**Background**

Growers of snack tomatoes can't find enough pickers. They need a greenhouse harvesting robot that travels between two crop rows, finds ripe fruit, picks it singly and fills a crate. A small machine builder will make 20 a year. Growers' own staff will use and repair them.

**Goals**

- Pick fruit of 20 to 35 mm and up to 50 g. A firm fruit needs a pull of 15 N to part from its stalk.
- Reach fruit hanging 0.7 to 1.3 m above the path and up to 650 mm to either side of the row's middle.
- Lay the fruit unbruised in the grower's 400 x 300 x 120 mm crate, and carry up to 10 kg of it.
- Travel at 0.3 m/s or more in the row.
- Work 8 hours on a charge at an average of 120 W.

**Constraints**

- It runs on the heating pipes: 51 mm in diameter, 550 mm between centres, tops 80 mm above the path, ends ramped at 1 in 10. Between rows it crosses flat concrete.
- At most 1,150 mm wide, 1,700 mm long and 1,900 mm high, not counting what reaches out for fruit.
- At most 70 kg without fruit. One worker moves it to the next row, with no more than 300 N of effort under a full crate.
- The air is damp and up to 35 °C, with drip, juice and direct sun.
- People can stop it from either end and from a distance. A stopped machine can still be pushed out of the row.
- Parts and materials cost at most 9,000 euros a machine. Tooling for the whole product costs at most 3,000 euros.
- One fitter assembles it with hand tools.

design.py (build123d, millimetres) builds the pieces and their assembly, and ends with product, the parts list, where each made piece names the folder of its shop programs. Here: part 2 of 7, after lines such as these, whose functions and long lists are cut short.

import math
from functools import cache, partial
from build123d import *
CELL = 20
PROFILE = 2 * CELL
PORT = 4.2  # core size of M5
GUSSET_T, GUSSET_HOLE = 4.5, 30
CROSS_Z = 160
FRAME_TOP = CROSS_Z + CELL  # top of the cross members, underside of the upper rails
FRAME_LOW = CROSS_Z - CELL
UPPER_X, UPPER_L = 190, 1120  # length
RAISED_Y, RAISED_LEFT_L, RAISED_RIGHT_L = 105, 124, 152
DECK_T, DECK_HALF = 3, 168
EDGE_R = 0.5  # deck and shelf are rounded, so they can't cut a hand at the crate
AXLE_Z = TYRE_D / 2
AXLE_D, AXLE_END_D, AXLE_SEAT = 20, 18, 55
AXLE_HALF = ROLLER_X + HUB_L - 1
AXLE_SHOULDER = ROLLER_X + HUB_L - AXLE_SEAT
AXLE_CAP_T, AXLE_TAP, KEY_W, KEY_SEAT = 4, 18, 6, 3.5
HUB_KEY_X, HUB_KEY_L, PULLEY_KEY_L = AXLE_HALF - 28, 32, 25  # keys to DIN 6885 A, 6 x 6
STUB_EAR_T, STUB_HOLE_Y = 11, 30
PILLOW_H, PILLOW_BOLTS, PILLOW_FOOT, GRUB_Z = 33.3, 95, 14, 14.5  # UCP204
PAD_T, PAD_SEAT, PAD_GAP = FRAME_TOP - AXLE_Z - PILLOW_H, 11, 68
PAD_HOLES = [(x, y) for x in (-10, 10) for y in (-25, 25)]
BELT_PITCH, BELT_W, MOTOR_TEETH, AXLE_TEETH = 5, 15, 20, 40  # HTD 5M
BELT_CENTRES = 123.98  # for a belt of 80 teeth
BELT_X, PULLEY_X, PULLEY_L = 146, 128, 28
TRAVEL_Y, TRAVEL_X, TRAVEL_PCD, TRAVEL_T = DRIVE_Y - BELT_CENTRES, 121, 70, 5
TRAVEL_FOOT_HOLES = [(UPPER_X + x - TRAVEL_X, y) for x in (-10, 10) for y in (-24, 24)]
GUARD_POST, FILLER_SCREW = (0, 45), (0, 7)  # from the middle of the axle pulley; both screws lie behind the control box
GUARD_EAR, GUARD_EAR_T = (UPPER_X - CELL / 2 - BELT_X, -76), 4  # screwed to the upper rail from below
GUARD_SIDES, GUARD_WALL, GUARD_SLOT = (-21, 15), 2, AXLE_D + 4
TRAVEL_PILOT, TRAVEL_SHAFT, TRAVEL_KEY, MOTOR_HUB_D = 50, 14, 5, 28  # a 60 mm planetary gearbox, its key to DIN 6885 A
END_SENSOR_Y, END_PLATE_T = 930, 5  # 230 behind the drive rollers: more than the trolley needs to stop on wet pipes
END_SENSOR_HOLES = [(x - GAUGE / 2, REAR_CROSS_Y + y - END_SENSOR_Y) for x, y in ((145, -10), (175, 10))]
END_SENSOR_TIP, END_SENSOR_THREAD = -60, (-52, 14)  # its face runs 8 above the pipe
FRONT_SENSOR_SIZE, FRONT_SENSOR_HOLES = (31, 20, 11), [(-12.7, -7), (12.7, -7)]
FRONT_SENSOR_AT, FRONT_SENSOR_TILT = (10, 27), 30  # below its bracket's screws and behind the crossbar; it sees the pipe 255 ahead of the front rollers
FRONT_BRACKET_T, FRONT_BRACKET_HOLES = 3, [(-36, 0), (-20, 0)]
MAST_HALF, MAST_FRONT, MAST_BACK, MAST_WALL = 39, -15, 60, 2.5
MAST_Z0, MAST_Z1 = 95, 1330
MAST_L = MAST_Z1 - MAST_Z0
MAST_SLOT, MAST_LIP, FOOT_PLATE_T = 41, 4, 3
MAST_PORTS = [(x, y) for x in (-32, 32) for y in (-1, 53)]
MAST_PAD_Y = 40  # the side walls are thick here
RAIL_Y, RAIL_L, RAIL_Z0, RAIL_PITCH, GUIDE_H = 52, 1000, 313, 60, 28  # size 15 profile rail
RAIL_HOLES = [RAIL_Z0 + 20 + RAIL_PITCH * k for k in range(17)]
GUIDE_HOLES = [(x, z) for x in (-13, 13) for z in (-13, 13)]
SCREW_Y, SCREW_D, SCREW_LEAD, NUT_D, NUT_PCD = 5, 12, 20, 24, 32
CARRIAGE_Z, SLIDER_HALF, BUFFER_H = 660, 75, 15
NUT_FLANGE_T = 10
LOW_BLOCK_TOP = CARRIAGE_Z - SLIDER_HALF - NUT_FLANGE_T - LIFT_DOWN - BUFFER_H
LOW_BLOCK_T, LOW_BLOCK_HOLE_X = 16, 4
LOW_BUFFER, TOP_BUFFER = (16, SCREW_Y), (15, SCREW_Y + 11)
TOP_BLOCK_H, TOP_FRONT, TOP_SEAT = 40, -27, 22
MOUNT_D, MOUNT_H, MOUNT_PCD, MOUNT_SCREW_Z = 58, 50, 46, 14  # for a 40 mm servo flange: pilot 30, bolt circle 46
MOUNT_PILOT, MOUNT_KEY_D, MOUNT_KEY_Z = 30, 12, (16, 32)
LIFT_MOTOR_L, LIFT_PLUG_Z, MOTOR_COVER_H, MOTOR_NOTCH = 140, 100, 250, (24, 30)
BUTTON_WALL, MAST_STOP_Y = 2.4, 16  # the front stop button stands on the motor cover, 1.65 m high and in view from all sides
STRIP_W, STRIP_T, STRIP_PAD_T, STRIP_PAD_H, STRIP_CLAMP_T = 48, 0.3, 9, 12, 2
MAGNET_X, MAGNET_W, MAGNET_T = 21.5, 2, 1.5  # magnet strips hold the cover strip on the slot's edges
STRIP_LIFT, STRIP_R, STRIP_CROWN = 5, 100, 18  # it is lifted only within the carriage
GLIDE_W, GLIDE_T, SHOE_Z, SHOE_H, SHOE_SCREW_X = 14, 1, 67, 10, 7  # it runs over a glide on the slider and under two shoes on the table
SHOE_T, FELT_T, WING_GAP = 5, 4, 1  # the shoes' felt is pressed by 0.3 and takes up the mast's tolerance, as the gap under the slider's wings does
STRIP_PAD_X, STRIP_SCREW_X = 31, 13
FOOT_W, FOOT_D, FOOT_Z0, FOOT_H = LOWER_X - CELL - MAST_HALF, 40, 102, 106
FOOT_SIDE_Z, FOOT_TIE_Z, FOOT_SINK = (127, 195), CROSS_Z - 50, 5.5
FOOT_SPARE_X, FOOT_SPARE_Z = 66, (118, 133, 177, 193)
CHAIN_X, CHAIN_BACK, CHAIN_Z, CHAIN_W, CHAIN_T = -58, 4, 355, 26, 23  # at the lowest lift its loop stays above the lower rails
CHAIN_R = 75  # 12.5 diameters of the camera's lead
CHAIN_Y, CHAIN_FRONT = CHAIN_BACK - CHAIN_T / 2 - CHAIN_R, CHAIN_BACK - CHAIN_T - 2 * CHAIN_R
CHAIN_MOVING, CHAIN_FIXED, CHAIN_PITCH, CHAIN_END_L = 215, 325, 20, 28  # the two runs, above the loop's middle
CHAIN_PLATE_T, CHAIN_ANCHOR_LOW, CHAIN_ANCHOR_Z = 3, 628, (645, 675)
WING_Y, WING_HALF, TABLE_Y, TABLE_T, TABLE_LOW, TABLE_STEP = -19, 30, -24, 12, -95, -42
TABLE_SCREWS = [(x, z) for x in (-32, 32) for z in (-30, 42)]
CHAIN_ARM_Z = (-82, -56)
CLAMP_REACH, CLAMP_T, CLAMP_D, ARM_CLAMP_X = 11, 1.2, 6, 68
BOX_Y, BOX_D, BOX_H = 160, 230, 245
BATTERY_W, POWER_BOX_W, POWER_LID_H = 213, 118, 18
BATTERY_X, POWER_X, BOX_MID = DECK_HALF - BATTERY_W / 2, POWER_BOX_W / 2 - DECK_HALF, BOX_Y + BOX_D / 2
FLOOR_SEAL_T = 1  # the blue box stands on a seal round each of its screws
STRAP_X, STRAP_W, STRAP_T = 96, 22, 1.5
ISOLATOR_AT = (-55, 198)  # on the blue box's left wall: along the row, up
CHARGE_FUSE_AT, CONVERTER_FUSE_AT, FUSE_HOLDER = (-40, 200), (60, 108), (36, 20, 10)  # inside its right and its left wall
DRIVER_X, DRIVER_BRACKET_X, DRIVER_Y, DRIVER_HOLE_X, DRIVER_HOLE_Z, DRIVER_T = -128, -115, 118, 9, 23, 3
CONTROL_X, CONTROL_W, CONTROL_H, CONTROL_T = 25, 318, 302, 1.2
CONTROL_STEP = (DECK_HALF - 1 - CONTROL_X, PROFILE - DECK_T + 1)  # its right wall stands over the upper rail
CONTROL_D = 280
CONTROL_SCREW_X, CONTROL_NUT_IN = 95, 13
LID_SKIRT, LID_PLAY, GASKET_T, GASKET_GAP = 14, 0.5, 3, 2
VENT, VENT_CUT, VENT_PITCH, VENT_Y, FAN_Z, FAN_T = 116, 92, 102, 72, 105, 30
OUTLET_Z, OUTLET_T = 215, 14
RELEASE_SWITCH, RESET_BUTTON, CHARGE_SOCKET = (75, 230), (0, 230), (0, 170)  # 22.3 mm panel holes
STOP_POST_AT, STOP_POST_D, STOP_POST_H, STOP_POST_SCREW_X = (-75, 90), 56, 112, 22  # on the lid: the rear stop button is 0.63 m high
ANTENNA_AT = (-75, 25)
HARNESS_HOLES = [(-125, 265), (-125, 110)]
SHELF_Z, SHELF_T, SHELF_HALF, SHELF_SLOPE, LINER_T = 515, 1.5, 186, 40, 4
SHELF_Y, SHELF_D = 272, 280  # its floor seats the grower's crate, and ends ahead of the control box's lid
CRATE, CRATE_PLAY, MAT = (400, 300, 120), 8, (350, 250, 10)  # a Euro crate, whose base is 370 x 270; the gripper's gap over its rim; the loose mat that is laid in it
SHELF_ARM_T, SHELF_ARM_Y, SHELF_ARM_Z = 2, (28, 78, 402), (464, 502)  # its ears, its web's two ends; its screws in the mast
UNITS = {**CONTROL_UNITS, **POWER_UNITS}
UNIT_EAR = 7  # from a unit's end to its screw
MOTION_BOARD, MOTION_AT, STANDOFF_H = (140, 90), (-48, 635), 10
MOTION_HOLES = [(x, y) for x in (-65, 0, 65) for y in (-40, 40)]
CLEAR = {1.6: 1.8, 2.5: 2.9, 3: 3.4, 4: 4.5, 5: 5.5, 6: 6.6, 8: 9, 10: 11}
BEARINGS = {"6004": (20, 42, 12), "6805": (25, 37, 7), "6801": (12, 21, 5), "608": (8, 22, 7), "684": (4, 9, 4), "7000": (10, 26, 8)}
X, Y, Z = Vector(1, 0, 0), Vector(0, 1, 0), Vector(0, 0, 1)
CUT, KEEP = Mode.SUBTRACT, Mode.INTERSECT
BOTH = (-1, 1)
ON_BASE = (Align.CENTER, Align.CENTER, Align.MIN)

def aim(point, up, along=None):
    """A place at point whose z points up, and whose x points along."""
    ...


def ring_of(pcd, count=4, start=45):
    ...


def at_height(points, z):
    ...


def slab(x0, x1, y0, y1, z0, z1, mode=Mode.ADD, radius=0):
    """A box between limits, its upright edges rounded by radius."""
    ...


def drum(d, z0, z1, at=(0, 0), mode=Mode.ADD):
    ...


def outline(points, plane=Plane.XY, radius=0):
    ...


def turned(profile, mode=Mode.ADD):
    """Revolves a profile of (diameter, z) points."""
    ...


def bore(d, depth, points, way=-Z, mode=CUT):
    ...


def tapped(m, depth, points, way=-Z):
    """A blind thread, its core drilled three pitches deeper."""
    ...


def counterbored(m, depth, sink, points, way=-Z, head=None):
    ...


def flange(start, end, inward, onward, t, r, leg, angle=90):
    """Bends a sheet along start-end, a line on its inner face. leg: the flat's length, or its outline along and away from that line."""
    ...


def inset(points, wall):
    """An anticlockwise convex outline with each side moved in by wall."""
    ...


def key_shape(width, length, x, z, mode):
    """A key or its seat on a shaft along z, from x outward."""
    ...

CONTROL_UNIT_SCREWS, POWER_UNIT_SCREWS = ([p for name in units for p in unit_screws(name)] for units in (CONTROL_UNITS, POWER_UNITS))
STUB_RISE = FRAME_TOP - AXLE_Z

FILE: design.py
STUB_HOLES = [(s * STUB_HOLE_Y, STUB_RISE - STUB_EAR_T, z) for s in BOTH for z in (10, 30)]


@cache
def make_stub_block():
    ear = STUB_RISE - STUB_EAR_T
    with BuildPart() as block:
        with BuildSketch() as side:
            Polygon((-18, -24), (18, -24), (18, ear), (40, ear), (40, STUB_RISE), (-40, STUB_RISE), (-40, ear), (-18, ear), align=None)
            fillet(side.vertices().group_by(Axis.Y)[0], 14)
            fillet([v for v in side.vertices() if abs(v.X) < 20 and abs(v.Y - ear) < 0.1], 7.5)
        extrude(amount=PROFILE)
        turned([(0, 0), (AXLE_D + 1, 0), (AXLE_D, 0.5), (AXLE_D, PROFILE - 0.5), (AXLE_D + 1, PROFILE), (0, PROFILE)], CUT)
        bore(CLEAR[5], STUB_EAR_T, STUB_HOLES, Y)
        slab(-11, 11, 18, STUB_RISE - 12, 0, PROFILE, CUT, 7.5)
    return block.part


AXLE_KEYWAYS = [(s * HUB_KEY_X, HUB_KEY_L, AXLE_END_D) for s in BOTH] + [(PULLEY_X + PULLEY_L / 2, PULLEY_KEY_L, AXLE_D)]


@cache
def make_drive_axle():
    end = [(AXLE_D, AXLE_SHOULDER), (AXLE_END_D - 0.02, AXLE_SHOULDER), (AXLE_END_D - 0.02, AXLE_HALF - 1), (AXLE_END_D - 2, AXLE_HALF), (0, AXLE_HALF)]
    with BuildPart() as axle:
        turned(end + [(d, -z) for d, z in end[::-1]])
        for z, length, d in AXLE_KEYWAYS:
            key_shape(KEY_W, length, d / 2 - KEY_SEAT, z, CUT)
        for s in BOTH:
            tapped(8, AXLE_TAP, [(0, 0, s * AXLE_HALF)], -Z * s)
    return axle.part


@cache
def make_axle_cap():
    with BuildPart() as cap:
        drum(28, 0, AXLE_CAP_T)
        drum(CLEAR[8], 0, AXLE_CAP_T, mode=CUT)
    return cap.part


@cache
def make_bearing_pad():
    with BuildPart() as pad:
        slab(-CELL, CELL, -64, 64, 0, PAD_T, radius=3)
        slab(-CELL, CELL, -PAD_GAP / 2, PAD_GAP / 2, PAD_SEAT, PAD_T, CUT)  # the housing stands on its two feet
        tapped(10, 20, [(0, s * PILLOW_BOLTS / 2, PAD_T) for s in BOTH])
        bore(25, PAD_SEAT, [(0, 0, PAD_SEAT)])
        bore(CLEAR[5], PAD_SEAT, at_height(PAD_HOLES, PAD_SEAT))
    return pad.part


@cache
def make_pillow_block():
    with BuildPart() as housing:
        slab(-63.5, 63.5, -19, 19, 0, PILLOW_FOOT, radius=11)
        with BuildSketch(Plane.XZ):
            with Locations((0, PILLOW_H)):
                Circle(31.7)
            Polygon((-35, 7), (35, 7), (31.7, PILLOW_H), (-31.7, PILLOW_H), align=None)
        extrude(amount=11, both=True)
        bore(6, 37, [(0, 0, PILLOW_H)], X + Z, Mode.ADD)  # grease nipple
        bore(40, 3.7, [(0, -11, PILLOW_H), (0, 7.3, PILLOW_H)], Y)
        bore(28.3, 40, [(0, -20, PILLOW_H)], Y)
        with BuildSketch():
            with GridLocations(PILLOW_BOLTS, 0, 2, 1):
                SlotOverall(18, 13)
        extrude(amount=PILLOW_FOOT, mode=CUT)
    return housing.part


@cache
def make_pillow_insert():
    with BuildPart() as ring:
        turned([(AXLE_D, -12.7), (28.2, -12.7), (28.2, 18.3), (AXLE_D, 18.3)])
        bore(6, 15, [(15, 0, GRUB_Z)], -X)
    return ring.part


def toothed_pulley(teeth, shaft, hub):
    outside = teeth * BELT_PITCH / math.pi - 1.14
    drum(outside, 9.5, PULLEY_L - 1.5)
    with BuildSketch(Plane.XY.offset(9.5)) as grooves:
        with PolarLocations(outside / 2, teeth):
            SlotOverall(4.4, 3.2)
    extrude(grooves.sketch, PULLEY_L - 11, mode=CUT)
    drum(outside + 6, 8, 9.5)
    drum(outside + 6, PULLEY_L - 1.5, PULLEY_L)
    drum(hub, 0, 8)
    drum(shaft, 0, PULLEY_L, mode=CUT)
    bore(5, hub, [(0, 0, 4)], X)


@cache
def make_axle_pulley():
    with BuildPart() as pulley:
        toothed_pulley(AXLE_TEETH, AXLE_D, 40)
        slab(0, AXLE_D / 2 + 2.8, -3, 3, 0, PULLEY_L, CUT)
    return pulley.part


@cache
def make_motor_pulley():
    with BuildPart() as pulley:
        toothed_pulley(MOTOR_TEETH, TRAVEL_SHAFT, MOTOR_HUB_D)
        slab(0, TRAVEL_SHAFT / 2 + 2.3, -TRAVEL_KEY / 2, TRAVEL_KEY / 2, 0, PULLEY_L, CUT)
    return pulley.part


def belt_loop(r1, r2, centres):
    """The outline round two wheels, the first at the origin and the second along x."""
    lean = math.asin((r1 - r2) / centres)
    a, b = (r1 * math.sin(lean), r1 * math.cos(lean)), (centres + r2 * math.sin(lean), r2 * math.cos(lean))
    with BuildSketch() as loop:
        with BuildLine():
            Line(a, b)
            ThreePointArc(b, (centres + r2, 0), (b[0], -b[1]))
            Line((b[0], -b[1]), (a[0], -a[1]))
            ThreePointArc((a[0], -a[1]), (-r1, 0), a)
        make_face()
    return loop.sketch


@cache
def make_travel_belt():
    r1, r2 = (n * BELT_PITCH / (2 * math.pi) for n in (MOTOR_TEETH, AXLE_TEETH))
    lean = math.asin((r2 - r1) / BELT_CENTRES)
    with BuildPart() as belt:
        extrude(belt_loop(r1 + 1.2, r2 + 1.2, BELT_CENTRES), BELT_W / 2, both=True)
        extrude(belt_loop(r1 - 0.57, r2 - 0.57, BELT_CENTRES), BELT_W / 2, both=True, mode=CUT)
        for s in BOTH:  # the teeth of the free runs; those in the pulleys' grooves are left out
            run = Rot(0, 0, s * math.degrees(lean))
            with Locations(*[run * Pos(BELT_PITCH * k, s * (r1 - 1), 0) for k in range(3, 22)]):
                Cylinder(1.5, BELT_W)
    return belt.part


@cache
def make_travel_motor():
    with BuildPart() as motor:
        slab(-30, 30, -30, 30, -55, 0, radius=3)  # planetary gearbox
        slab(-28.5, 28.5, -28.5, 28.5, -130, -55, radius=8)
        drum(54, -175, -130)  # brake and encoder
        drum(TRAVEL_PILOT, 0, 3)
        drum(TRAVEL_SHAFT + 0.1, -20, 3, mode=CUT)
        bore(5, 10, at_height(ring_of(TRAVEL_PCD), 0))
    return motor.part


@cache
def make_travel_motor_shaft():
    with BuildPart() as shaft:
        turned([(0, -19.9), (TRAVEL_SHAFT, -19.9), (TRAVEL_SHAFT, 33), (TRAVEL_SHAFT - 1, 33.5), (0, 33.5)])
        key_shape(TRAVEL_KEY, 25, TRAVEL_SHAFT / 2 - 3, 18.5, Mode.ADD)
    return shaft.part


@cache
def make_travel_bracket():
    rise, r = FRAME_TOP - AXLE_Z, 7
    with BuildPart() as bracket:
        slab(-35, 35, -36, rise - TRAVEL_T - r, 0, TRAVEL_T)
        flange((-35, rise - TRAVEL_T - r, TRAVEL_T), (35, rise - TRAVEL_T - r, TRAVEL_T), Z, Y, TRAVEL_T, r, UPPER_X + CELL - TRAVEL_X - TRAVEL_T - r)
        bore(TRAVEL_PILOT + 0.3, TRAVEL_T, [(0, 0, TRAVEL_T)])
        bore(CLEAR[5], TRAVEL_T, at_height(ring_of(TRAVEL_PCD), TRAVEL_T))
        bore(CLEAR[5], TRAVEL_T, [(y, rise, x) for x, y in TRAVEL_FOOT_HOLES], -Y)
    return bracket.part


@cache
def make_belt_guard():
    rise, motor_end, step = FRAME_TOP - AXLE_Z, -BELT_CENTRES - 34, -BELT_CENTRES + 36
    with BuildPart() as guard:
        slab(-19.5, 15, motor_end, 42, -42, rise, radius=3)
        slab(-19, 13, motor_end + 2, 40, -40, rise, CUT, 1)
        slab(-21, -19, step, 40, -42, rise)
        slab(-22, -17, motor_end + 2, step, -40, rise, CUT)  # the motor's bracket closes this side
        slab(-22, 16, motor_end, step, rise - TRAVEL_T - 9, rise, CUT)
        bore(GUARD_SLOT, 40, [(-22, 0, 0)], X)
        slab(-22, 16, -GUARD_SLOT / 2, GUARD_SLOT / 2, 0, rise, CUT)  # it goes up over the axle
        bore(10, rise + 42, [(*GUARD_POST, rise)], mode=Mode.ADD)
        bore(2.9, 14, [(*GUARD_POST, rise)])
        wall, end, seat = GUARD_SIDES[1], GUARD_EAR[0] + 8, rise - GUARD_EAR_T
        extrude(outline([(wall, seat - (end - wall)), (end, seat), (end, rise), (wall, rise)], Plane.XZ.offset(-GUARD_EAR[1])), 9, both=True)
        bore(CLEAR[5], GUARD_EAR_T, [(*GUARD_EAR, rise)])
        bore(11, end - wall, [(*GUARD_EAR, seat)])
    return guard.part


@cache
def make_guard_filler():
    rise, half, (inner, outer) = FRAME_TOP - AXLE_Z, GUARD_SLOT / 2 - 0.3, GUARD_SIDES
    with BuildPart() as filler:  # shuts the guard's slots above the axle
        slab(inner, outer, -half, half, AXLE_D / 2 + 2, rise)
        slab(inner + GUARD_WALL, outer - GUARD_WALL, -half, half, 0, rise - 14, CUT)
        bore(2.9, 14, at_height([FILLER_SCREW], rise))
    return filler.part


@cache
def make_end_sensor_plate():
    (x0, y0), (x1, y1) = END_SENSOR_HOLES
    with BuildPart() as plate:
        extrude(outline([(x0 - 10, y0 - 10), (x1 + 6, y0 - 10), (24, -6), (6, 24), (x0 - 10, y1)], radius=8), END_PLATE_T, dir=Z)
        drum(18.5, 0, END_PLATE_T, mode=CUT)
        bore(CLEAR[5], END_PLATE_T, at_height(END_SENSOR_HOLES, END_PLATE_T))
    return plate.part


@cache
def make_end_sensor():
    low, high = END_SENSOR_THREAD
    with BuildPart() as sensor:
        turned([(0, END_SENSOR_TIP), (16.5, END_SENSOR_TIP), (16.5, low), (18, low), (18, high), (12, high), (8, high + 8), (0, high + 8)])
    return sensor.part


FRONT_SENSOR_SEAT = aim((0, *FRONT_SENSOR_AT), X, Z.rotate(Axis.X, -FRONT_SENSOR_TILT))


@cache
def make_front_sensor_bracket():
    t, length = FRONT_BRACKET_T, FRONT_SENSOR_AT[1] + 14
    with BuildPart() as bracket:  # lies on the crossbar's back, y downward
        slab(-44, -2 * t, -9, 20, 0, t)
        flange((-2 * t, -9, t), (-2 * t, 20, t), Z, X, t, t, [(0, 0), (29, 0), (38, length - 20), (38, length - 2 * t), (20, length - 2 * t), (0, 10)])
        bore(CLEAR[5], t, at_height(FRONT_BRACKET_HOLES, t))
        bore(3, t, [(FRONT_SENSOR_SEAT * Pos(*at)).position for at in FRONT_SENSOR_HOLES], -X)
    return bracket.part


@cache
def make_front_sensor():
    length, height, t = FRONT_SENSOR_SIZE
    with BuildPart() as sensor:  # it looks along -y
        slab(-length / 2, length / 2, -height / 2, height / 2, 0, t, radius=1)
        slab(-8, 8, -height / 2, 0.5 - height / 2, 2, t - 2, CUT)
        bore(3.2, t, at_height(FRONT_SENSOR_HOLES, t))
    return sensor.part


# ======== Supply and controls

BATTERY_POLES = [(70, 45), (-70, 45)]


@cache
def make_battery():
    with BuildPart() as battery:
        slab(-BATTERY_W / 2 + 1, BATTERY_W / 2 - 1, 1 - BOX_D / 2, BOX_D / 2 - 1, 0, BOX_H - 25, radius=5)
        slab(-BATTERY_W / 2, BATTERY_W / 2, -BOX_D / 2, BOX_D / 2, BOX_H - 25, BOX_H, radius=6)
        fillet(battery.edges().group_by(Axis.Z)[-1], 3)
        bore(26, 4, at_height(BATTERY_POLES, BOX_H), Z, Mode.ADD)
        bore(16, 13, at_height(BATTERY_POLES, BOX_H), Z, Mode.ADD)
    return battery.part


@cache
def make_pole_boot():
    with BuildPart() as boot:
        slab(-22, 22, -13, 13, 0, 13, radius=6)
        fillet(boot.edges().group_by(Axis.Z)[-1], 3)
        drum(16, 0, 9, mode=CUT)
    return boot.part


@cache
def make_strap():
    loop = [(-BOX_D / 2, -DECK_T), (BOX_D / 2, -DECK_T), (BOX_D / 2, BOX_H), (-BOX_D / 2, BOX_H)]
    with BuildPart() as strap:
        extrude(outline(inset(loop, -STRAP_T), Plane.YZ, 2), STRAP_W / 2, both=True)
        extrude(outline(loop, Plane.YZ), STRAP_W / 2, both=True, mode=CUT)
        slab(-15, 15, 70, 108, BOX_H + 0.5, BOX_H + 11, radius=4)  # cam buckle
    return strap.part


POWER_WALL = 3
POWER_LID_HOLES = [(25, 5), (25, 45)]
POWER_FRONT_HOLE, POWER_REAR_HOLE = (-30, 95), (CONTROL_X + HARNESS_HOLES[1][0] - POWER_X, HARNESS_HOLES[1][1] - FLOOR_SEAL_T)


@cache
def make_power_box():
    w, d, h = POWER_BOX_W / 2, BOX_D / 2, BOX_H - POWER_LID_H
    with BuildPart() as box:
        slab(-w, w, -d, d, 0, h, radius=6)
        slab(POWER_WALL - w, w - POWER_WALL, POWER_WALL - d, d - POWER_WALL, POWER_WALL, h, CUT, 3)
        bore(CLEAR[4], POWER_WALL, [(x - POWER_X, y - BOX_MID, POWER_WALL) for x, y in POWER_UNIT_SCREWS])
        bore(22.3, POWER_WALL, [(-w, *ISOLATOR_AT)], X)
        bore(20, POWER_WALL, [(POWER_FRONT_HOLE[0], -d, POWER_FRONT_HOLE[1])], Y)
        bore(28, POWER_WALL, [(POWER_REAR_HOLE[0], d, POWER_REAR_HOLE[1])], -Y)
    return box.part


@cache
def make_power_box_lid():
    w, d = POWER_BOX_W / 2, BOX_D / 2
    with BuildPart() as lid:
        slab(-w, w, -d, d, 0, POWER_LID_H, radius=6)
        fillet(lid.edges().group_by(Axis.Z)[-1], 3)
        slab(POWER_WALL - w, w - POWER_WALL, POWER_WALL - d, d - POWER_WALL, 0, POWER_LID_H - POWER_WALL, CUT, 3)
        bore(12, POWER_WALL, at_height(POWER_LID_HOLES, POWER_LID_H))
        bore(8, 1.5, [(x * (w - 10), y * (d - 10), POWER_LID_H) for x in BOTH for y in BOTH])  # its captive screws
    return lid.part


@cache
def make_isolator():
    with BuildPart() as switch:
        slab(-22, 22, -22, 22, -POWER_WALL - 42, -POWER_WALL, radius=4)
        drum(22, -POWER_WALL, 8)
        drum(8, -4, 8, mode=CUT)
    return switch.part


@cache
def make_isolator_bezel():
    with BuildPart() as bezel:
        turned([(22, 0), (52, 0), (52, 6), (46, 8), (22, 8)])
    return bezel.part


@cache
def make_isolator_knob():
    with BuildPart() as knob:
        drum(38, 0, 4)
        drum(8.06, -10, 0)
        slab(-19, 19, -6, 6, 4, 15, radius=4)
    return knob.part


@cache
def deck_unit(name):
    """A bought electrical unit with two mounting ears and a row of plugs on top."""
    length, width, height = UNITS[name][1]
    ear = min(width / 2, 15)
    with BuildPart() as unit:
        slab(-width / 2, width / 2, -length / 2, length / 2, 0, height, radius=2)
        slab(-ear, ear, -length / 2 - 2 * UNIT_EAR, length / 2 + 2 * UNIT_EAR, 0, 3, radius=3)
        bore(CLEAR[4], 3, [(0, s * (length / 2 + UNIT_EAR), 3) for s in BOTH])
        with Locations((0, 0, height)):
            with GridLocations(0, length / 4, 1, 4):
                Box(12, length / 4 - 2, 8, align=ON_BASE)
        if width > 70:  # cooling fins
            with Locations(*[(s * x, 0, height) for s in BOTH for x in range(14, width // 2, 7)]):
                Box(2, length - 6, 8, align=ON_BASE)
    return unit.part


@cache
def make_fuse_holder():
    length, height, t = FUSE_HOLDER
    with BuildPart() as holder:  # its blade fuse is pulled upward
        slab(-length / 2, length / 2, -height / 2, height / 2, 0, t, radius=2)
        slab(-9.5, 9.5, height / 2, height / 2 + 6, t / 2 - 2.5, t / 2 + 2.5)
    return holder.part


@cache
def make_lift_driver():
    with BuildPart() as driver:
        slab(-35, 35, 0, 32, 0, 52, radius=2)
        bore(4, 7, [(DRIVER_BRACKET_X - DRIVER_X + s * DRIVER_HOLE_X, 0, DRIVER_HOLE_Z) for s in BOTH], Y)
    return driver.part


@cache
def make_driver_plug():
    with BuildPart() as plug:
        slab(-14, 14, -7, 7, 0, 12)
        bore(3.5, 3, [(x, 0, 12) for x in (-9, -3, 3, 9)])
    return plug.part


@cache
def make_driver_bracket():
    t, reach = DRIVER_T, DRIVER_Y - RAISED_Y + 10  # the slot runs through the origin
    with BuildPart() as bracket:
        slab(-18, 18, -9, reach - 2 * t, 0, t)
        flange((-18, reach - 2 * t, t), (18, reach - 2 * t, t), Z, Y, t, t, 24)
        bore(CLEAR[5], t, [(s * DRIVER_HOLE_X, 0, t) for s in BOTH])
        bore(CLEAR[4], t, [(s * DRIVER_HOLE_X, reach, DRIVER_HOLE_Z) for s in BOTH], -Y)
    return bracket.part


VENT_SCREWS = [(x * VENT_PITCH / 2, y * VENT_PITCH / 2) for x in BOTH for y in BOTH]


def control_half(rail, vent_z):
    """A wall with two half sides, a foot that points out and a rim that points in. rail: the side that steps over the upper rail.
    Halves and step are welded into one sleeve, and the bend reliefs welded shut."""
    t, w, h, lip = CONTROL_T, CONTROL_W / 2 - 2 * CONTROL_T, CONTROL_H, CONTROL_SCREW_X + 15
    slab(-w, w, 0, t, 0, h)
    for z0, z1 in ((0, 2 * t), (h, h - 2 * t)):
        slab(-lip, lip, 0, t, z0, z1, CUT)
        for s in BOTH:  # bend reliefs
            slab(s * lip, s * (lip + 2), 0, t, z0, z1 + (z1 - z0) / 2, CUT)
    slab(rail * CONTROL_STEP[0], rail * w, 0, t, 0, CONTROL_STEP[1], CUT)
    for s in BOTH:
        flange((s * w, t, CONTROL_STEP[1] * (s == rail)), (s * w, t, h), Y, X * s, t, t, CONTROL_D / 2 - 2 * t)
    flange((-lip, t, h - 2 * t), (lip, t, h - 2 * t), Y, Z, t, t, 20)
    flange((-lip, 0, 2 * t), (lip, 0, 2 * t), -Y, -Z, t, t, 17)
    bore(CLEAR[5], t, [(s * CONTROL_SCREW_X, -10, t) for s in BOTH])
    bore(5.4, t, [(s * CONTROL_SCREW_X, CONTROL_NUT_IN, h) for s in BOTH])
    slab(w, CONTROL_W / 2, VENT_Y - VENT_CUT / 2, VENT_Y + VENT_CUT / 2, vent_z - VENT_CUT / 2, vent_z + VENT_CUT / 2, CUT)
    bore(CLEAR[4], t, [(CONTROL_W / 2, VENT_Y + u, vent_z + v) for u, v in VENT_SCREWS], -X)


@cache
def make_control_box_front():
    with BuildPart() as half:
        control_half(1, FAN_Z)
        bore(28, CONTROL_T, [(x, 0, z) for x, z in HARNESS_HOLES], Y)
    return half.part

@cache
def make_control_box_rear():
    with BuildPart() as half:
        control_half(-1, OUTLET_Z)
        bore(22.3, CONTROL_T, [(x, 0, z) for x, z in (RELEASE_SWITCH, RESET_BUTTON, CHARGE_SOCKET)], Y)
    return half.part


@cache
def make_control_box_step():
    t, d, (x, rise) = CONTROL_T, CONTROL_D / 2 - CONTROL_T, CONTROL_STEP
    over = CONTROL_W / 2 - x - 2 * t
    with BuildPart() as step:  # shuts the box along the upper rail; origin on the deck
        slab(-t, 0, -d, d, 0, rise - t)
        flange((0, -d, rise - t), (0, d, rise - t), X, Z, t, t, [(0, 0), (2 * d, 0), (2 * d, over - t), (2 * d - t, over), (t, over), (0, over - t)])
    return step.part


VENT_IN, VENT_TAP = 10, 8


@cache
def filter_unit(t):
    """A louvred filter that stands t proud of a wall, y up; the thick one has its fan behind the mat."""
    neck = VENT_CUT / 2 - 0.5
    with BuildPart() as vent:
        slab(-VENT / 2, VENT / 2, -VENT / 2, VENT / 2, 0, t, radius=3)
        slab(-neck, neck, -neck, neck, -VENT_IN, 0, radius=3)
        for y in range(-42, 43, 12):  # louvres that shed the drip
            extrude(outline([(y - 5, t), (y + 2, t), (y + 5, t - 0.4 * t), (y + 1, t - 0.4 * t)], Plane.YZ), VENT / 2, both=True, mode=CUT)
        turned([(30 * (t == FAN_T), -VENT_IN), (80, -VENT_IN), (80, 0.3 * t), (30 * (t == FAN_T), 0.3 * t)], CUT)
        bore(4, VENT_TAP, at_height(VENT_SCREWS, 0), Z)
    return vent.part


@cache
def make_filter_fan():
    return filter_unit(FAN_T)


@cache
def make_outlet_filter():
    return filter_unit(OUTLET_T)


LID_HOLES = [(x * CONTROL_SCREW_X, y * (CONTROL_D / 2 - CONTROL_NUT_IN)) for y in BOTH for x in BOTH]
STOP_POST_SCREWS = [(s * STOP_POST_SCREW_X, 0) for s in BOTH]


@cache
def make_control_box_lid():
    t, (x, y) = CONTROL_T, STOP_POST_AT
    w, d = CONTROL_W / 2 + LID_PLAY - t, CONTROL_D / 2 + LID_PLAY - t
    with BuildPart() as lid:
        slab(-w, w, -d, d, 0, t)
        for s in BOTH:
            flange((s * w, 2 - d, 0), (s * w, d - 2, 0), -Z, X * s, t, t, LID_SKIRT)
            flange((2 - w, s * d, 0), (w - 2, s * d, 0), -Z, Y * s, t, t, LID_SKIRT)
        bore(CLEAR[4], t, at_height(LID_HOLES + [(x + u, y + v) for u, v in STOP_POST_SCREWS], t))
        bore(8, t, [(x, y, t)])
        bore(12.5, t, [(*ANTENNA_AT, t)])
    return lid.part


@cache
def make_lid_gasket():
    w, d = CONTROL_W / 2, CONTROL_D / 2
    with BuildPart() as gasket:
        slab(-w, w, -d, d, 0, GASKET_T, radius=2.5)
        slab(10 - w, w - 10, 22 - d, d - 22, 0, GASKET_T, CUT, 4)
        bore(CLEAR[4], GASKET_T, at_height(LID_HOLES, GASKET_T))
    return gasket.part


@cache
def make_stop_post():
    d, top = STOP_POST_D, STOP_POST_H
    with BuildPart() as post:
        drum(d, 0, top)
        chamfer(post.edges().group_by(Axis.Z)[-1], 1)
        drum(d - 2 * BUTTON_WALL, 0, top - BUTTON_WALL, mode=CUT)
        bore(8, top - BUTTON_WALL, at_height(STOP_POST_SCREWS, 0), Z, Mode.ADD)
        bore(2.9, 14, at_height(STOP_POST_SCREWS, 0), Z)
        bore(22.3, BUTTON_WALL, [(0, 0, top)])
    return post.part


@cache
def make_antenna():
    with BuildPart() as antenna:
        drum(46, 0, 24)
        fillet(antenna.edges().group_by(Axis.Z)[-1], 10)
        drum(12, -12, 0)
    return antenna.part


SHELF_HOLES = [(x * 26, y * 105) for y in BOTH for x in BOTH]


@cache
def make_shelf_arm():
    t, w, (ear, front, rear) = SHELF_ARM_T, MAST_HALF - SHELF_ARM_T, SHELF_ARM_Y
    with BuildPart() as arm:  # a channel whose ears straddle the mast; origin under the shelf
        slab(-w, w, front, rear, -t, 0)
        for s in BOTH:
            flange((s * w, front, -t), (s * w, rear, -t), -Z, X * s, t, t, [(ear - front, 0), (rear - front, 0), (rear - front, 14), (0, 56), (ear - front, 56)])
            bore(CLEAR[5], t, [(s * MAST_HALF, MAST_PAD_Y, z - SHELF_Z) for z in SHELF_ARM_Z], X * s)
        for y0, y1 in ((95, 147), (187, 357)):  # windows save weight
            slab(-24, 24, y0, y1, -t, 0, CUT, 12)
        bore(5.4, t, [(x, SHELF_Y + y, 0) for x, y in SHELF_HOLES])  # for clinch nuts
    return arm.part


@cache
def make_shelf():
    t, w, d, lip = SHELF_T, SHELF_HALF, SHELF_D / 2, 14
    span, ear = 2 * (w - 3), lip / math.tan(math.radians(SHELF_SLOPE)) + 4  # the ends of the upright lips shut the corners
    with BuildPart() as shelf:
        slab(-w, w, -d, d, 0, t)
        for s in BOTH:
            flange((s * w, 3 - d, t), (s * w, d - 3, t), Z, X * s, t, t, 26, SHELF_SLOPE)
            flange((3 - w, s * d, t), (w - 3, s * d, t), Z, Y * s, t, t, [(0, 0), (span, 0), (span + ear, lip), (-ear, lip)])
        fillet([e for e in shelf.edges() if e.length > 100 and e.center().Z > lip], EDGE_R)  # the tops of the four lips
        bore(CLEAR[4], t, at_height(SHELF_HOLES, t))
    return shelf.part


@cache
def make_shelf_liner():
    with BuildPart() as liner:
        slab(1 - SHELF_HALF, SHELF_HALF - 1, 1 - SHELF_D / 2, SHELF_D / 2 - 1, 0, LINER_T, radius=5)
        bore(11, LINER_T, at_height(SHELF_HOLES, LINER_T))
    return liner.part


@cache
def make_landing_mat():
    length, width, t = MAT
    with BuildPart() as mat:  # it is laid in each empty crate, and takes the fruit's fall of 125
        slab(-length / 2, length / 2, -width / 2, width / 2, 0, t, radius=15)
    return mat.part


@cache
def make_button_body():
    with BuildPart() as body:
        turned([(0, -13), (22, -13), (22, 0), (29.5, 0), (29.5, 11), (18.3, 11), (18.3, 5), (0, 5)])
    return body.part


@cache
def make_stop_button_head():
    with BuildPart() as head:
        drum(40, 20, 39)
        fillet(head.edges().group_by(Axis.Z)[-1], 9)
        drum(18.3, 10, 20)
    return head.part


@cache
def make_reset_button_head():
    with BuildPart() as head:
        turned([(0, 7), (18.3, 7), (18.3, 11), (16.5, 12), (0, 12)])
    return head.part


@cache
def make_release_switch_head():
    with BuildPart() as head:
        drum(18.3, 7, 13)
        slab(-3, 3, -9, 9, 13, 26, radius=2)
    return head.part


@cache
def make_charge_socket():
    with BuildPart() as socket:  # with its cap on
        turned([(0, -26), (18, -26), (18, -13), (22, -13), (22, 0), (29, 0), (29, 3), (26, 3), (26, 14), (24, 15), (0, 15)])
    return socket.part


@cache
def make_button_contacts():
    with BuildPart() as contacts:
        slab(-14.5, 14.5, -14.5, 14.5, -19, -13, radius=2)
        for s in BOTH:
            slab(0.15 * s, 9.85 * s, -19, 19, -47, -19)
    return contacts.part


@cache
def make_motion_board():
    w, d = MOTION_BOARD
    with BuildPart() as board:
        slab(-w / 2, w / 2, -d / 2, d / 2, 0, 1.6)
        bore(3.2, 1.6, at_height(MOTION_HOLES, 1.6))
    return board.part


# ======== Mast

@cache
def mast_section():
    w, inner, lip = MAST_HALF, MAST_HALF - MAST_WALL, MAST_FRONT + MAST_LIP
    half = [(MAST_SLOT / 2, MAST_FRONT - 1), (MAST_SLOT / 2, lip), (inner, lip), (inner, -5.5), (27.5, -5.5), (27.5, 3.5), (inner, 3.5),
            (inner, MAST_PAD_Y - 9), (32, MAST_PAD_Y - 5), (32, 48.5), (27.5, 48.5), (27.5, MAST_BACK - MAST_WALL), (14, MAST_BACK - MAST_WALL), (11, RAIL_Y)]
    with BuildSketch() as section:
        with Locations((0, (MAST_FRONT + MAST_BACK) / 2)):
            RectangleRounded(2 * w, MAST_BACK - MAST_FRONT, 2)
        Polygon(*half, *[(-x, y) for x, y in half[::-1]], align=None, mode=CUT)
        with Locations((RAIL_SECTION[0][0], RAIL_Y)):  # the rail is laid against this edge
            Rectangle(3, 2, align=(Align.MIN, Align.MAX))
        with Locations(*[(s * (MAGNET_X + MAGNET_W / 2), MAST_FRONT) for s in BOTH]):
            Rectangle(MAGNET_W, 2 * MAGNET_T, mode=CUT)
        with Locations(*MAST_PORTS):
            Circle(PORT / 2, mode=CUT)
    return section.sketch


STRIP_PAD_Z = (MAST_Z0 + STRIP_PAD_H / 2, MAST_Z1 - STRIP_PAD_H / 2)
LOW_BLOCK_Z = LOW_BLOCK_TOP - LOW_BLOCK_T / 2
# Holes of the mast body: thread or 0, diameter, depth, mouths, way
MAST_HOLES = [
    (4, 4, MAST_BACK - RAIL_Y, [(0, MAST_BACK, z - MAST_Z0) for z in RAIL_HOLES], -Y),
    (0, CLEAR[4], MAST_BACK - RAIL_Y, [(s * LOW_BLOCK_HOLE_X, MAST_BACK, LOW_BLOCK_Z - MAST_Z0) for s in BOTH], -Y),
    (0, CLEAR[4], MAST_LIP, [(s * STRIP_PAD_X, MAST_FRONT, z - MAST_Z0) for s in BOTH for z in STRIP_PAD_Z], Y),
    (5, 5, 7, [(MAST_HALF, MAST_PAD_Y, z - MAST_Z0) for z in FOOT_SIDE_Z + SHELF_ARM_Z], -X),
    (5, 5, 7, [(-MAST_HALF, MAST_PAD_Y, z - MAST_Z0) for z in FOOT_SIDE_Z + SHELF_ARM_Z + CHAIN_ANCHOR_Z], X),
    (5, 5, 18, at_height(MAST_PORTS, MAST_L), -Z),
    (5, 5, 14, at_height(MAST_PORTS, 0), Z),
]


@cache
def make_mast_body():
    with BuildPart() as body:
        extrude(mast_section(), MAST_L, dir=Z)
        for _, d, depth, mouths, way in MAST_HOLES:
            bore(d, depth, mouths, way)
    return body.part


@cache
def make_mast_foot_plate():
    with BuildPart() as plate:
        slab(-MAST_HALF, MAST_HALF, MAST_FRONT, MAST_BACK, 0, FOOT_PLATE_T, radius=2)
        bore(CLEAR[5], FOOT_PLATE_T, at_height(MAST_PORTS, FOOT_PLATE_T))
        drum(8, 0, FOOT_PLATE_T, (0, 25), CUT)  # drain
    return plate.part


@cache
def make_foot_block():
    with BuildPart() as block:  # lies on the mast's side, x up the mast
        slab(0, FOOT_H, -FOOT_D / 2, FOOT_D / 2, 0, FOOT_W)
        counterbored(5, FOOT_W, FOOT_SINK, [(z - FOOT_Z0, 0, FOOT_W) for z in FOOT_SIDE_Z])
        tapped(5, 16, [(FOOT_TIE_Z - FOOT_Z0, 0, FOOT_W)])
        tapped(5, 8, [(FRAME_LOW + GUSSET_HOLE - FOOT_Z0, 0, FOOT_W)])
        bore(CLEAR[5], FOOT_D, [(CROSS_Z + s * 10 - FOOT_Z0, FOOT_D / 2, FOOT_W / 2) for s in BOTH], -Y)
        for s in BOTH:  # spare mounting holes
            bore(5, 10, [(z - FOOT_Z0, s * FOOT_D / 2, FOOT_SPARE_X - MAST_HALF) for z in FOOT_SPARE_Z], -Y * s)
    return block.part


RAIL_H, RAIL_SINK = 15, 5.3
RAIL_SECTION = [(7.5, 0), (7.5, 5.5), (5.5, 7.5), (5.5, 10), (7.5, 12), (7.5, RAIL_H)]


@cache
def make_guide_rail():
    with BuildPart() as rail:
        extrude(outline([(x, -y) for x, y in RAIL_SECTION] + [(-x, -y) for x, y in RAIL_SECTION[::-1]]), RAIL_L, dir=Z)
        mouths = [(0, -RAIL_H, z - RAIL_Z0) for z in RAIL_HOLES]
        counterbored(4, RAIL_H, RAIL_SINK, mouths, Y, 7.5)
    return rail.part


@cache
def make_guide_block():
    track = [(x + 0.05, -y - 0.05 * (y == RAIL_H)) for x, y in RAIL_SECTION]
    with BuildPart() as block:
        slab(-17, 17, -GUIDE_H, -4.3, -19.7, 19.7)
        slab(-16.5, 16.5, 1 - GUIDE_H, -4.3, -30.7, 30.7)  # end caps and seals
        extrude(outline(track + [(-x, y) for x, y in track[::-1]]), 50, both=True, mode=CUT)
        bore(4, 5, [(x, -GUIDE_H, z) for x, z in GUIDE_HOLES], Y)
    return block.part


SCREW_TOP = MAST_Z1 + TOP_SEAT  # the shoulder that hangs on the fixed bearings
SCREW_L = SCREW_TOP - LOW_BLOCK_TOP


@cache
def make_ball_screw():
    with BuildPart() as screw:
        turned([(0, -10), (8, -10), (8, -7.9), (7.6, -7.9), (7.6, -7), (8, -7), (8, 0), (SCREW_D, 0), (SCREW_D, SCREW_L), (10, SCREW_L), (10, SCREW_L + 26), (8, SCREW_L + 26), (8, SCREW_L + 40), (0, SCREW_L + 40)])
    return screw.part


@cache
def make_ball_nut():
    with BuildPart() as nut:
        drum(40, -NUT_FLANGE_T, 0)
        slab(-20, 20, -15, 15, -NUT_FLANGE_T, 0, KEEP)
        drum(NUT_D, 0, 30)
        drum(SCREW_D, -NUT_FLANGE_T, 30, mode=CUT)
        bore(CLEAR[4], NUT_FLANGE_T, at_height(ring_of(NUT_PCD), 0))
    return nut.part


SLIDER_BACK, SLIDER_SINK, SLIDER_NECK, SLIDER_END_Y = RAIL_Y - GUIDE_H, 12, MAST_SLOT / 2 - 1, MAST_FRONT + 3


@cache
def make_slider():
    half = [(SLIDER_NECK, SLIDER_BACK), (SLIDER_NECK, MAST_FRONT - WING_GAP), (MAST_HALF, MAST_FRONT - WING_GAP), (MAST_HALF, TABLE_Y), (STRIP_W / 2 + 1, TABLE_Y), (STRIP_W / 2 + 1, WING_Y)]
    with BuildPart() as slider:  # its wings pass under the lifted cover strip
        extrude(outline(half + [(-x, y) for x, y in half[::-1]]), SLIDER_HALF, both=True)
        for s in BOTH:  # here the strip comes down to the mast
            way = [(x * (STRIP_W / 2 + 1), s * z) for x, z in ((-1, WING_HALF), (1, WING_HALF), (1, 90), (-1, 90))]
            extrude(outline(way, Plane.XZ.offset(-SLIDER_END_Y), 5.5), SLIDER_END_Y - WING_Y, dir=-Y, mode=CUT)
        drum(14, -SLIDER_HALF, SLIDER_HALF, (0, SCREW_Y), CUT)
        drum(NUT_D + 0.1, -SLIDER_HALF, 32 - SLIDER_HALF, (0, SCREW_Y), CUT)
        tapped(4, 11, [(x, SCREW_Y + y, -SLIDER_HALF) for x, y in ring_of(NUT_PCD)], Z)
        counterbored(4, SLIDER_BACK - WING_Y, SLIDER_SINK, [(x, WING_Y, z) for x, z in GUIDE_HOLES], Y)
        bore(5, 8.5, [(x, TABLE_Y, z) for x, z in TABLE_SCREWS], Y)
    return slider.part


@cache
def make_low_block():
    with BuildPart() as block:
        slab(-22, 22, -10, RAIL_Y, -LOW_BLOCK_T, 0, radius=2)
        bore(BEARINGS["608"][1], LOW_BLOCK_T, [(0, SCREW_Y, 0)])  # the bearing floats in it
        bore(4, LOW_BLOCK_T, [(*LOW_BUFFER, 0)])
        for s in BOTH:  # its tongue lies against the rail's edge, which sets screw and rail parallel
            slab(s * RAIL_SECTION[0][0], s * MAST_HALF, RAIL_Y - 11, RAIL_Y + 11, -LOW_BLOCK_T, 0, CUT, 7.5)
        tapped(4, 14, [(s * LOW_BLOCK_HOLE_X, RAIL_Y, -LOW_BLOCK_T / 2) for s in BOTH], -Y)
    return block.part


@cache
def make_buffer():
    with BuildPart() as buffer:
        turned([(0, -10), (4, -10), (4, 0), (15, 0), (15, BUFFER_H - 1), (13, BUFFER_H), (0, BUFFER_H)])
    return buffer.part


TOP_ROUND, TOP_SINK = 10, 20


@cache
def make_top_block():
    with BuildPart() as block:
        slab(-MAST_HALF, MAST_HALF, TOP_FRONT, MAST_BACK, 0, TOP_BLOCK_H)
        fillet(block.edges().group_by(Axis.Z)[0].sort_by(Axis.Y)[0], TOP_ROUND)
        drum(22, 0, TOP_BLOCK_H, (0, SCREW_Y), CUT)
        drum(BEARINGS["7000"][1], TOP_SEAT, TOP_BLOCK_H, (0, SCREW_Y), CUT)
        counterbored(5, TOP_BLOCK_H, TOP_SINK, at_height(MAST_PORTS, TOP_BLOCK_H))
        tapped(4, 12, [(x, SCREW_Y + y, TOP_BLOCK_H) for x, y in ring_of(MOUNT_PCD)])
        tapped(4, 11, [(*TOP_BUFFER, 0)], Z)
        slab(-22, 22, 27, 54, 0, 30, CUT, 7.5)  # a pocket saves weight
        bore(4.2, 12, [(0, TOP_FRONT, TOP_SEAT + 4)], Y)  # a spare mounting hole
    return block.part


@cache
def make_motor_mount():
    with BuildPart() as mount:  # its spigot clamps the outer rings
        turned([(22, -2), (25.3, -2), (25.9, -1.7), (25.9, 0), (MOUNT_D - 1, 0), (MOUNT_D, 0.5), (MOUNT_D, MOUNT_H - 0.5), (MOUNT_D - 1, MOUNT_H), (MOUNT_PILOT + 1, MOUNT_H), (MOUNT_PILOT, MOUNT_H - 0.5), (MOUNT_PILOT, 6), (22, 6)])
        bore(CLEAR[4], MOUNT_H, at_height(ring_of(MOUNT_PCD), MOUNT_H))
        bore(MOUNT_KEY_D, MOUNT_D / 2, [(0, -MOUNT_D / 2, z) for z in MOUNT_KEY_Z], Y)  # a key reaches the coupling here
        for s in BOTH:
            bore(4, MOUNT_D / 2, [(s * MOUNT_D / 2, 0, MOUNT_SCREW_Z)], -X * s)
    return mount.part


@cache
def make_coupling():
    with BuildPart() as coupling:
        turned([(8, 0), (25, 0), (25, 11), (22, 11), (22, 19), (25, 19), (25, 30), (8, 30)])
        for z0, z1, z in ((0, 11, 6), (19, 30, 24)):  # a slit and a clamp screw in each hub
            slab(0, 13, -0.5, 0.5, z0, z1, CUT)
            bore(5.5, 8, [(8, -12, z)], Y)
    return coupling.part


@cache
def make_lift_motor():
    with BuildPart() as motor:
        slab(-20, 20, -20, 20, 0, LIFT_MOTOR_L, radius=2)
        bore(9, LIFT_MOTOR_L - 5, at_height(ring_of(MOUNT_PCD + 1), LIFT_MOTOR_L))
        for x, y in ring_of(MOUNT_PCD):
            slab(0.9 * x, 1.5 * x, 0.9 * y, 1.5 * y, 5, LIFT_MOTOR_L, CUT)
        bore(CLEAR[4], 5, at_height(ring_of(MOUNT_PCD), 5))
        drum(MOUNT_PILOT, -2.5, 0)
        drum(8.1, -2.5, 20, mode=CUT)
        slab(-9, 9, 20, 40, LIFT_PLUG_Z, LIFT_PLUG_Z + 30, radius=2)  # angled plug
    return motor.part


@cache
def make_lift_motor_shaft():
    with BuildPart() as shaft:
        drum(8, -25, 19.9)
    return shaft.part


@cache
def make_motor_cover():
    wall, rib = BUTTON_WALL, MOUNT_D / 2 + 0.1
    with BuildPart() as cover:
        slab(-MAST_HALF, MAST_HALF, TOP_FRONT, MAST_BACK, 0, MOTOR_COVER_H, radius=3)
        chamfer(cover.edges().group_by(Axis.Z)[-1], 1.5)
        slab(wall - MAST_HALF, MAST_HALF - wall, TOP_FRONT + wall, MAST_BACK - wall, 0, MOTOR_COVER_H - wall, CUT, 1)
        for s in BOTH:
            slab(s * rib, s * (MAST_HALF - 1), SCREW_Y - 5, SCREW_Y + 5, 0, MOTOR_COVER_H - wall)
            bore(CLEAR[4], 12, [(s * MAST_HALF, SCREW_Y, MOUNT_SCREW_Z)], -X * s)
        slab(-MOTOR_NOTCH[0] / 2, MOTOR_NOTCH[0] / 2, MAST_BACK - wall, MAST_BACK, 0, MOTOR_NOTCH[1], CUT)  # the cover lifts off the cables
        bore(22.3, wall, [(0, MAST_STOP_Y, MOTOR_COVER_H)])
    return cover.part


@cache
def make_strip_pad():
    slot, ear = MAST_SLOT / 2 - 0.3, MAST_HALF - MAST_WALL - 0.5
    half = [(slot, 0), (slot, -MAST_LIP), (ear, -MAST_LIP), (ear, -STRIP_PAD_T)]
    with BuildPart() as pad:  # fills the slot's end, its ears behind the lips
        extrude(outline(half + [(-x, z) for x, z in half[::-1]], Plane.XZ), STRIP_PAD_H / 2, both=True)
        bore(4, STRIP_PAD_T, [(s * STRIP_PAD_X, 0, 0) for s in BOTH])
        bore(3, STRIP_PAD_T, [(s * STRIP_SCREW_X, 0, 0) for s in BOTH])
    return pad.part


STRIP_ANGLE = math.degrees(math.acos(1 - STRIP_LIFT / (2 * STRIP_R)))
STRIP_RAMP = 2 * STRIP_R * math.sin(math.radians(STRIP_ANGLE))
STRIP_HOLES = [(s * STRIP_SCREW_X, z - MAST_Z0) for s in BOTH for z in STRIP_PAD_Z]


@cache
def make_cover_strip():
    middle, lean = CARRIAGE_Z - MAST_Z0, math.radians(STRIP_ANGLE)
    with BuildPart() as strip:  # a flat spring band, as the carriage lifts it
        with BuildSketch(Plane.YZ):
            with BuildLine():
                for face in (-STRIP_T / 2, STRIP_T / 2):
                    low, high = STRIP_T / 2 + face, STRIP_T / 2 + face + STRIP_LIFT
                    for s, end in zip(BOTH, (0, MAST_L)):
                        foot = Line((end, low), (middle + s * (STRIP_CROWN + STRIP_RAMP), low))
                        turn = (middle + s * (STRIP_CROWN + STRIP_RAMP / 2 + face * math.sin(lean)), (STRIP_T + STRIP_LIFT) / 2 + face * math.cos(lean))
                        rise = TangentArc(foot @ 1, turn, tangent=foot % 1)
                        TangentArc(turn, (middle + s * STRIP_CROWN, high), tangent=rise % 1)
                    Line((middle - STRIP_CROWN, high), (middle + STRIP_CROWN, high))
                for end in (0, MAST_L):
                    Line((end, 0), (end, STRIP_T))
            make_face()
        extrude(amount=STRIP_W / 2, both=True)
        bore(CLEAR[3], STRIP_T, at_height(STRIP_HOLES, STRIP_T))
    return strip.part


@cache
def make_magnet_strip():
    with BuildPart() as magnet:
        slab(-MAGNET_W / 2, MAGNET_W / 2, 0, MAST_L, -MAGNET_T, 0)
    return magnet.part


@cache
def make_strip_glide():
    with BuildPart() as glide:
        slab(-GLIDE_W / 2, GLIDE_W / 2, -STRIP_CROWN, STRIP_CROWN, 0, GLIDE_T)
    return glide.part


@cache
def make_strip_shoe():
    with BuildPart() as shoe:  # lays the strip back on its magnets
        slab(-STRIP_W / 2, STRIP_W / 2, -SHOE_H / 2, SHOE_H / 2, -SHOE_T, 0, radius=1)
        bore(3, SHOE_T, [(s * SHOE_SCREW_X, 0, 0) for s in BOTH])
    return shoe.part


@cache
def make_shoe_felt():
    with BuildPart() as felt:
        slab(-STRIP_W / 2, STRIP_W / 2, -SHOE_H / 2, SHOE_H / 2, -FELT_T, 0)
    return felt.part


@cache
def make_strip_clamp():
    with BuildPart() as clamp:
        slab(-STRIP_W / 2, STRIP_W / 2, -5, 5, 0, STRIP_CLAMP_T, radius=1)
        bore(CLEAR[3], STRIP_CLAMP_T, [(s * STRIP_SCREW_X, 0, STRIP_CLAMP_T) for s in BOTH])
    return clamp.part


@cache
def cable_clip(d):
    with BuildPart() as clip:
        slab(-9, 9, -7, 7, 0, 1.5, radius=1.5)
        bore(d + 3, 10, [(0, -5, d / 2 + 2)], Y, Mode.ADD)
        bore(d + 0.5, 14, [(0, -7, d / 2 + 2)], Y)
        slab(-0.35 * d, 0.35 * d, -7, 7, d / 2 + 2, d + 5, CUT)
    return clip.part


@cache
def lead_clamp(d, m):
    t, rise = CLAMP_T, d / 2 + CLAMP_T + 0.05
    with BuildPart() as clamp:  # a P-clip; origin under its screw
        slab(-5, CLAMP_REACH, -5, 5, 0, 2 * t)
        bore(d + 2 * t, 10, [(CLAMP_REACH, -5, rise)], Y, Mode.ADD)
        bore(d + 0.1, 10, [(CLAMP_REACH, -5, rise)], Y)
        drum(m + 0.4, 0, 2 * t, mode=CUT)
    return clamp.part


CHAIN_END_HOLES = (-8, -20)
CHAIN_ENDS = {s: [run + z for z in CHAIN_END_HOLES] for s, run in zip(BOTH, (CHAIN_MOVING, CHAIN_FIXED))}


@cache
def make_cable_chain():
    near, far = CHAIN_MOVING - CHAIN_END_L, CHAIN_FIXED - CHAIN_END_L

    def band(t, half, mode):
        with BuildSketch(Plane.YZ) as side:
            with BuildLine():
                outer, inner = CHAIN_R + t / 2, CHAIN_R - t / 2
                Polyline((-outer, 0), (-outer, near), (-inner, near), (-inner, 0))
                Polyline((outer, 0), (outer, far), (inner, far), (inner, 0))
                for r in (outer, inner):
                    ThreePointArc((-r, 0), (0, -r), (r, 0))
            make_face()
        extrude(side.sketch, half, both=True, mode=mode)

    links = [Pos(0, s * CHAIN_R, z) for s, run in zip(BOTH, (near, far)) for z in range(10, run - 6, CHAIN_PITCH)]
    links += [Rot(-a, 0, 0) * Pos(0, CHAIN_R, 0) for a in range(15, 180, 15)]
    with BuildPart() as chain:
        band(CHAIN_T, CHAIN_W / 2, Mode.ADD)
        band(CHAIN_T - 5, CHAIN_W / 2 - 3, CUT)
        with Locations(*links):
            Box(CHAIN_W - 6, CHAIN_T + 2, 9, mode=CUT)  # open between the cross bars
            with GridLocations(CHAIN_W, 0, 2, 1):
                Box(2, CHAIN_T + 2, 1.5, mode=CUT)  # joints of the side plates
    return chain.part


@cache
def make_chain_end():
    with BuildPart() as end:
        slab(-CHAIN_W / 2, CHAIN_W / 2, -CHAIN_T / 2, CHAIN_T / 2, -CHAIN_END_L, 0)
        slab(3 - CHAIN_W / 2, CHAIN_W / 2 - 3, 2.5 - CHAIN_T / 2, CHAIN_T / 2 - 3, -CHAIN_END_L, 0, CUT)
        bore(3, 3, [(0, CHAIN_T / 2, z) for z in CHAIN_END_HOLES], -Y)
    return end.part


@cache
def make_chain_anchor():
    t, low, high = CHAIN_PLATE_T, CHAIN_ANCHOR_LOW, CHAIN_ANCHOR_LOW + 60
    with BuildPart() as anchor:  # origin on the mast's side, at the chain's back and the anchor's lower edge
        slab(-t, 0, 2 * t, MAST_PAD_Y + 10 - CHAIN_BACK, 0, high - low)
        flange((-t, 2 * t, 0), (-t, 2 * t, high - low), -X, -Y, t, t, CHAIN_W)
        bore(CLEAR[5], t, [(0, MAST_PAD_Y - CHAIN_BACK, z - low) for z in CHAIN_ANCHOR_Z], -X)
        bore(CLEAR[3], t, [(CHAIN_X + MAST_HALF, 0, CHAIN_Z + z - low) for z in CHAIN_ENDS[1]], Y)
    return anchor.part


@cache
def make_chain_arm():
    t, back, low, high = CHAIN_PLATE_T, TABLE_Y + 4 - CHAIN_FRONT, -120, -80
    side = [(t, low), (20, low), (back, TABLE_LOW + 3), (back, TABLE_STEP - 4), (back - 25, TABLE_STEP - 4), (20, high), (t, high)]
    with BuildPart() as arm:  # origin on the table's side, at the chain's front and the carriage's middle
        extrude(outline(side, Plane.YZ), t, dir=-X)
        flange((-t, t, low), (-t, t, high), -X, -Y, t, t, [(0, 0), (high - low, 0), (72, 4), (72, 12), (60, CHAIN_W), (0, CHAIN_W)])
        bore(CLEAR[4], t, [(0, TABLE_Y - 4 - CHAIN_FRONT, z) for z in CHAIN_ARM_Z], -X)
        bore(CLEAR[3], t, [(CHAIN_X + MAST_HALF, 0, CHAIN_Z + z - CARRIAGE_Z) for z in CHAIN_ENDS[-1]], -Y)
    return arm.part
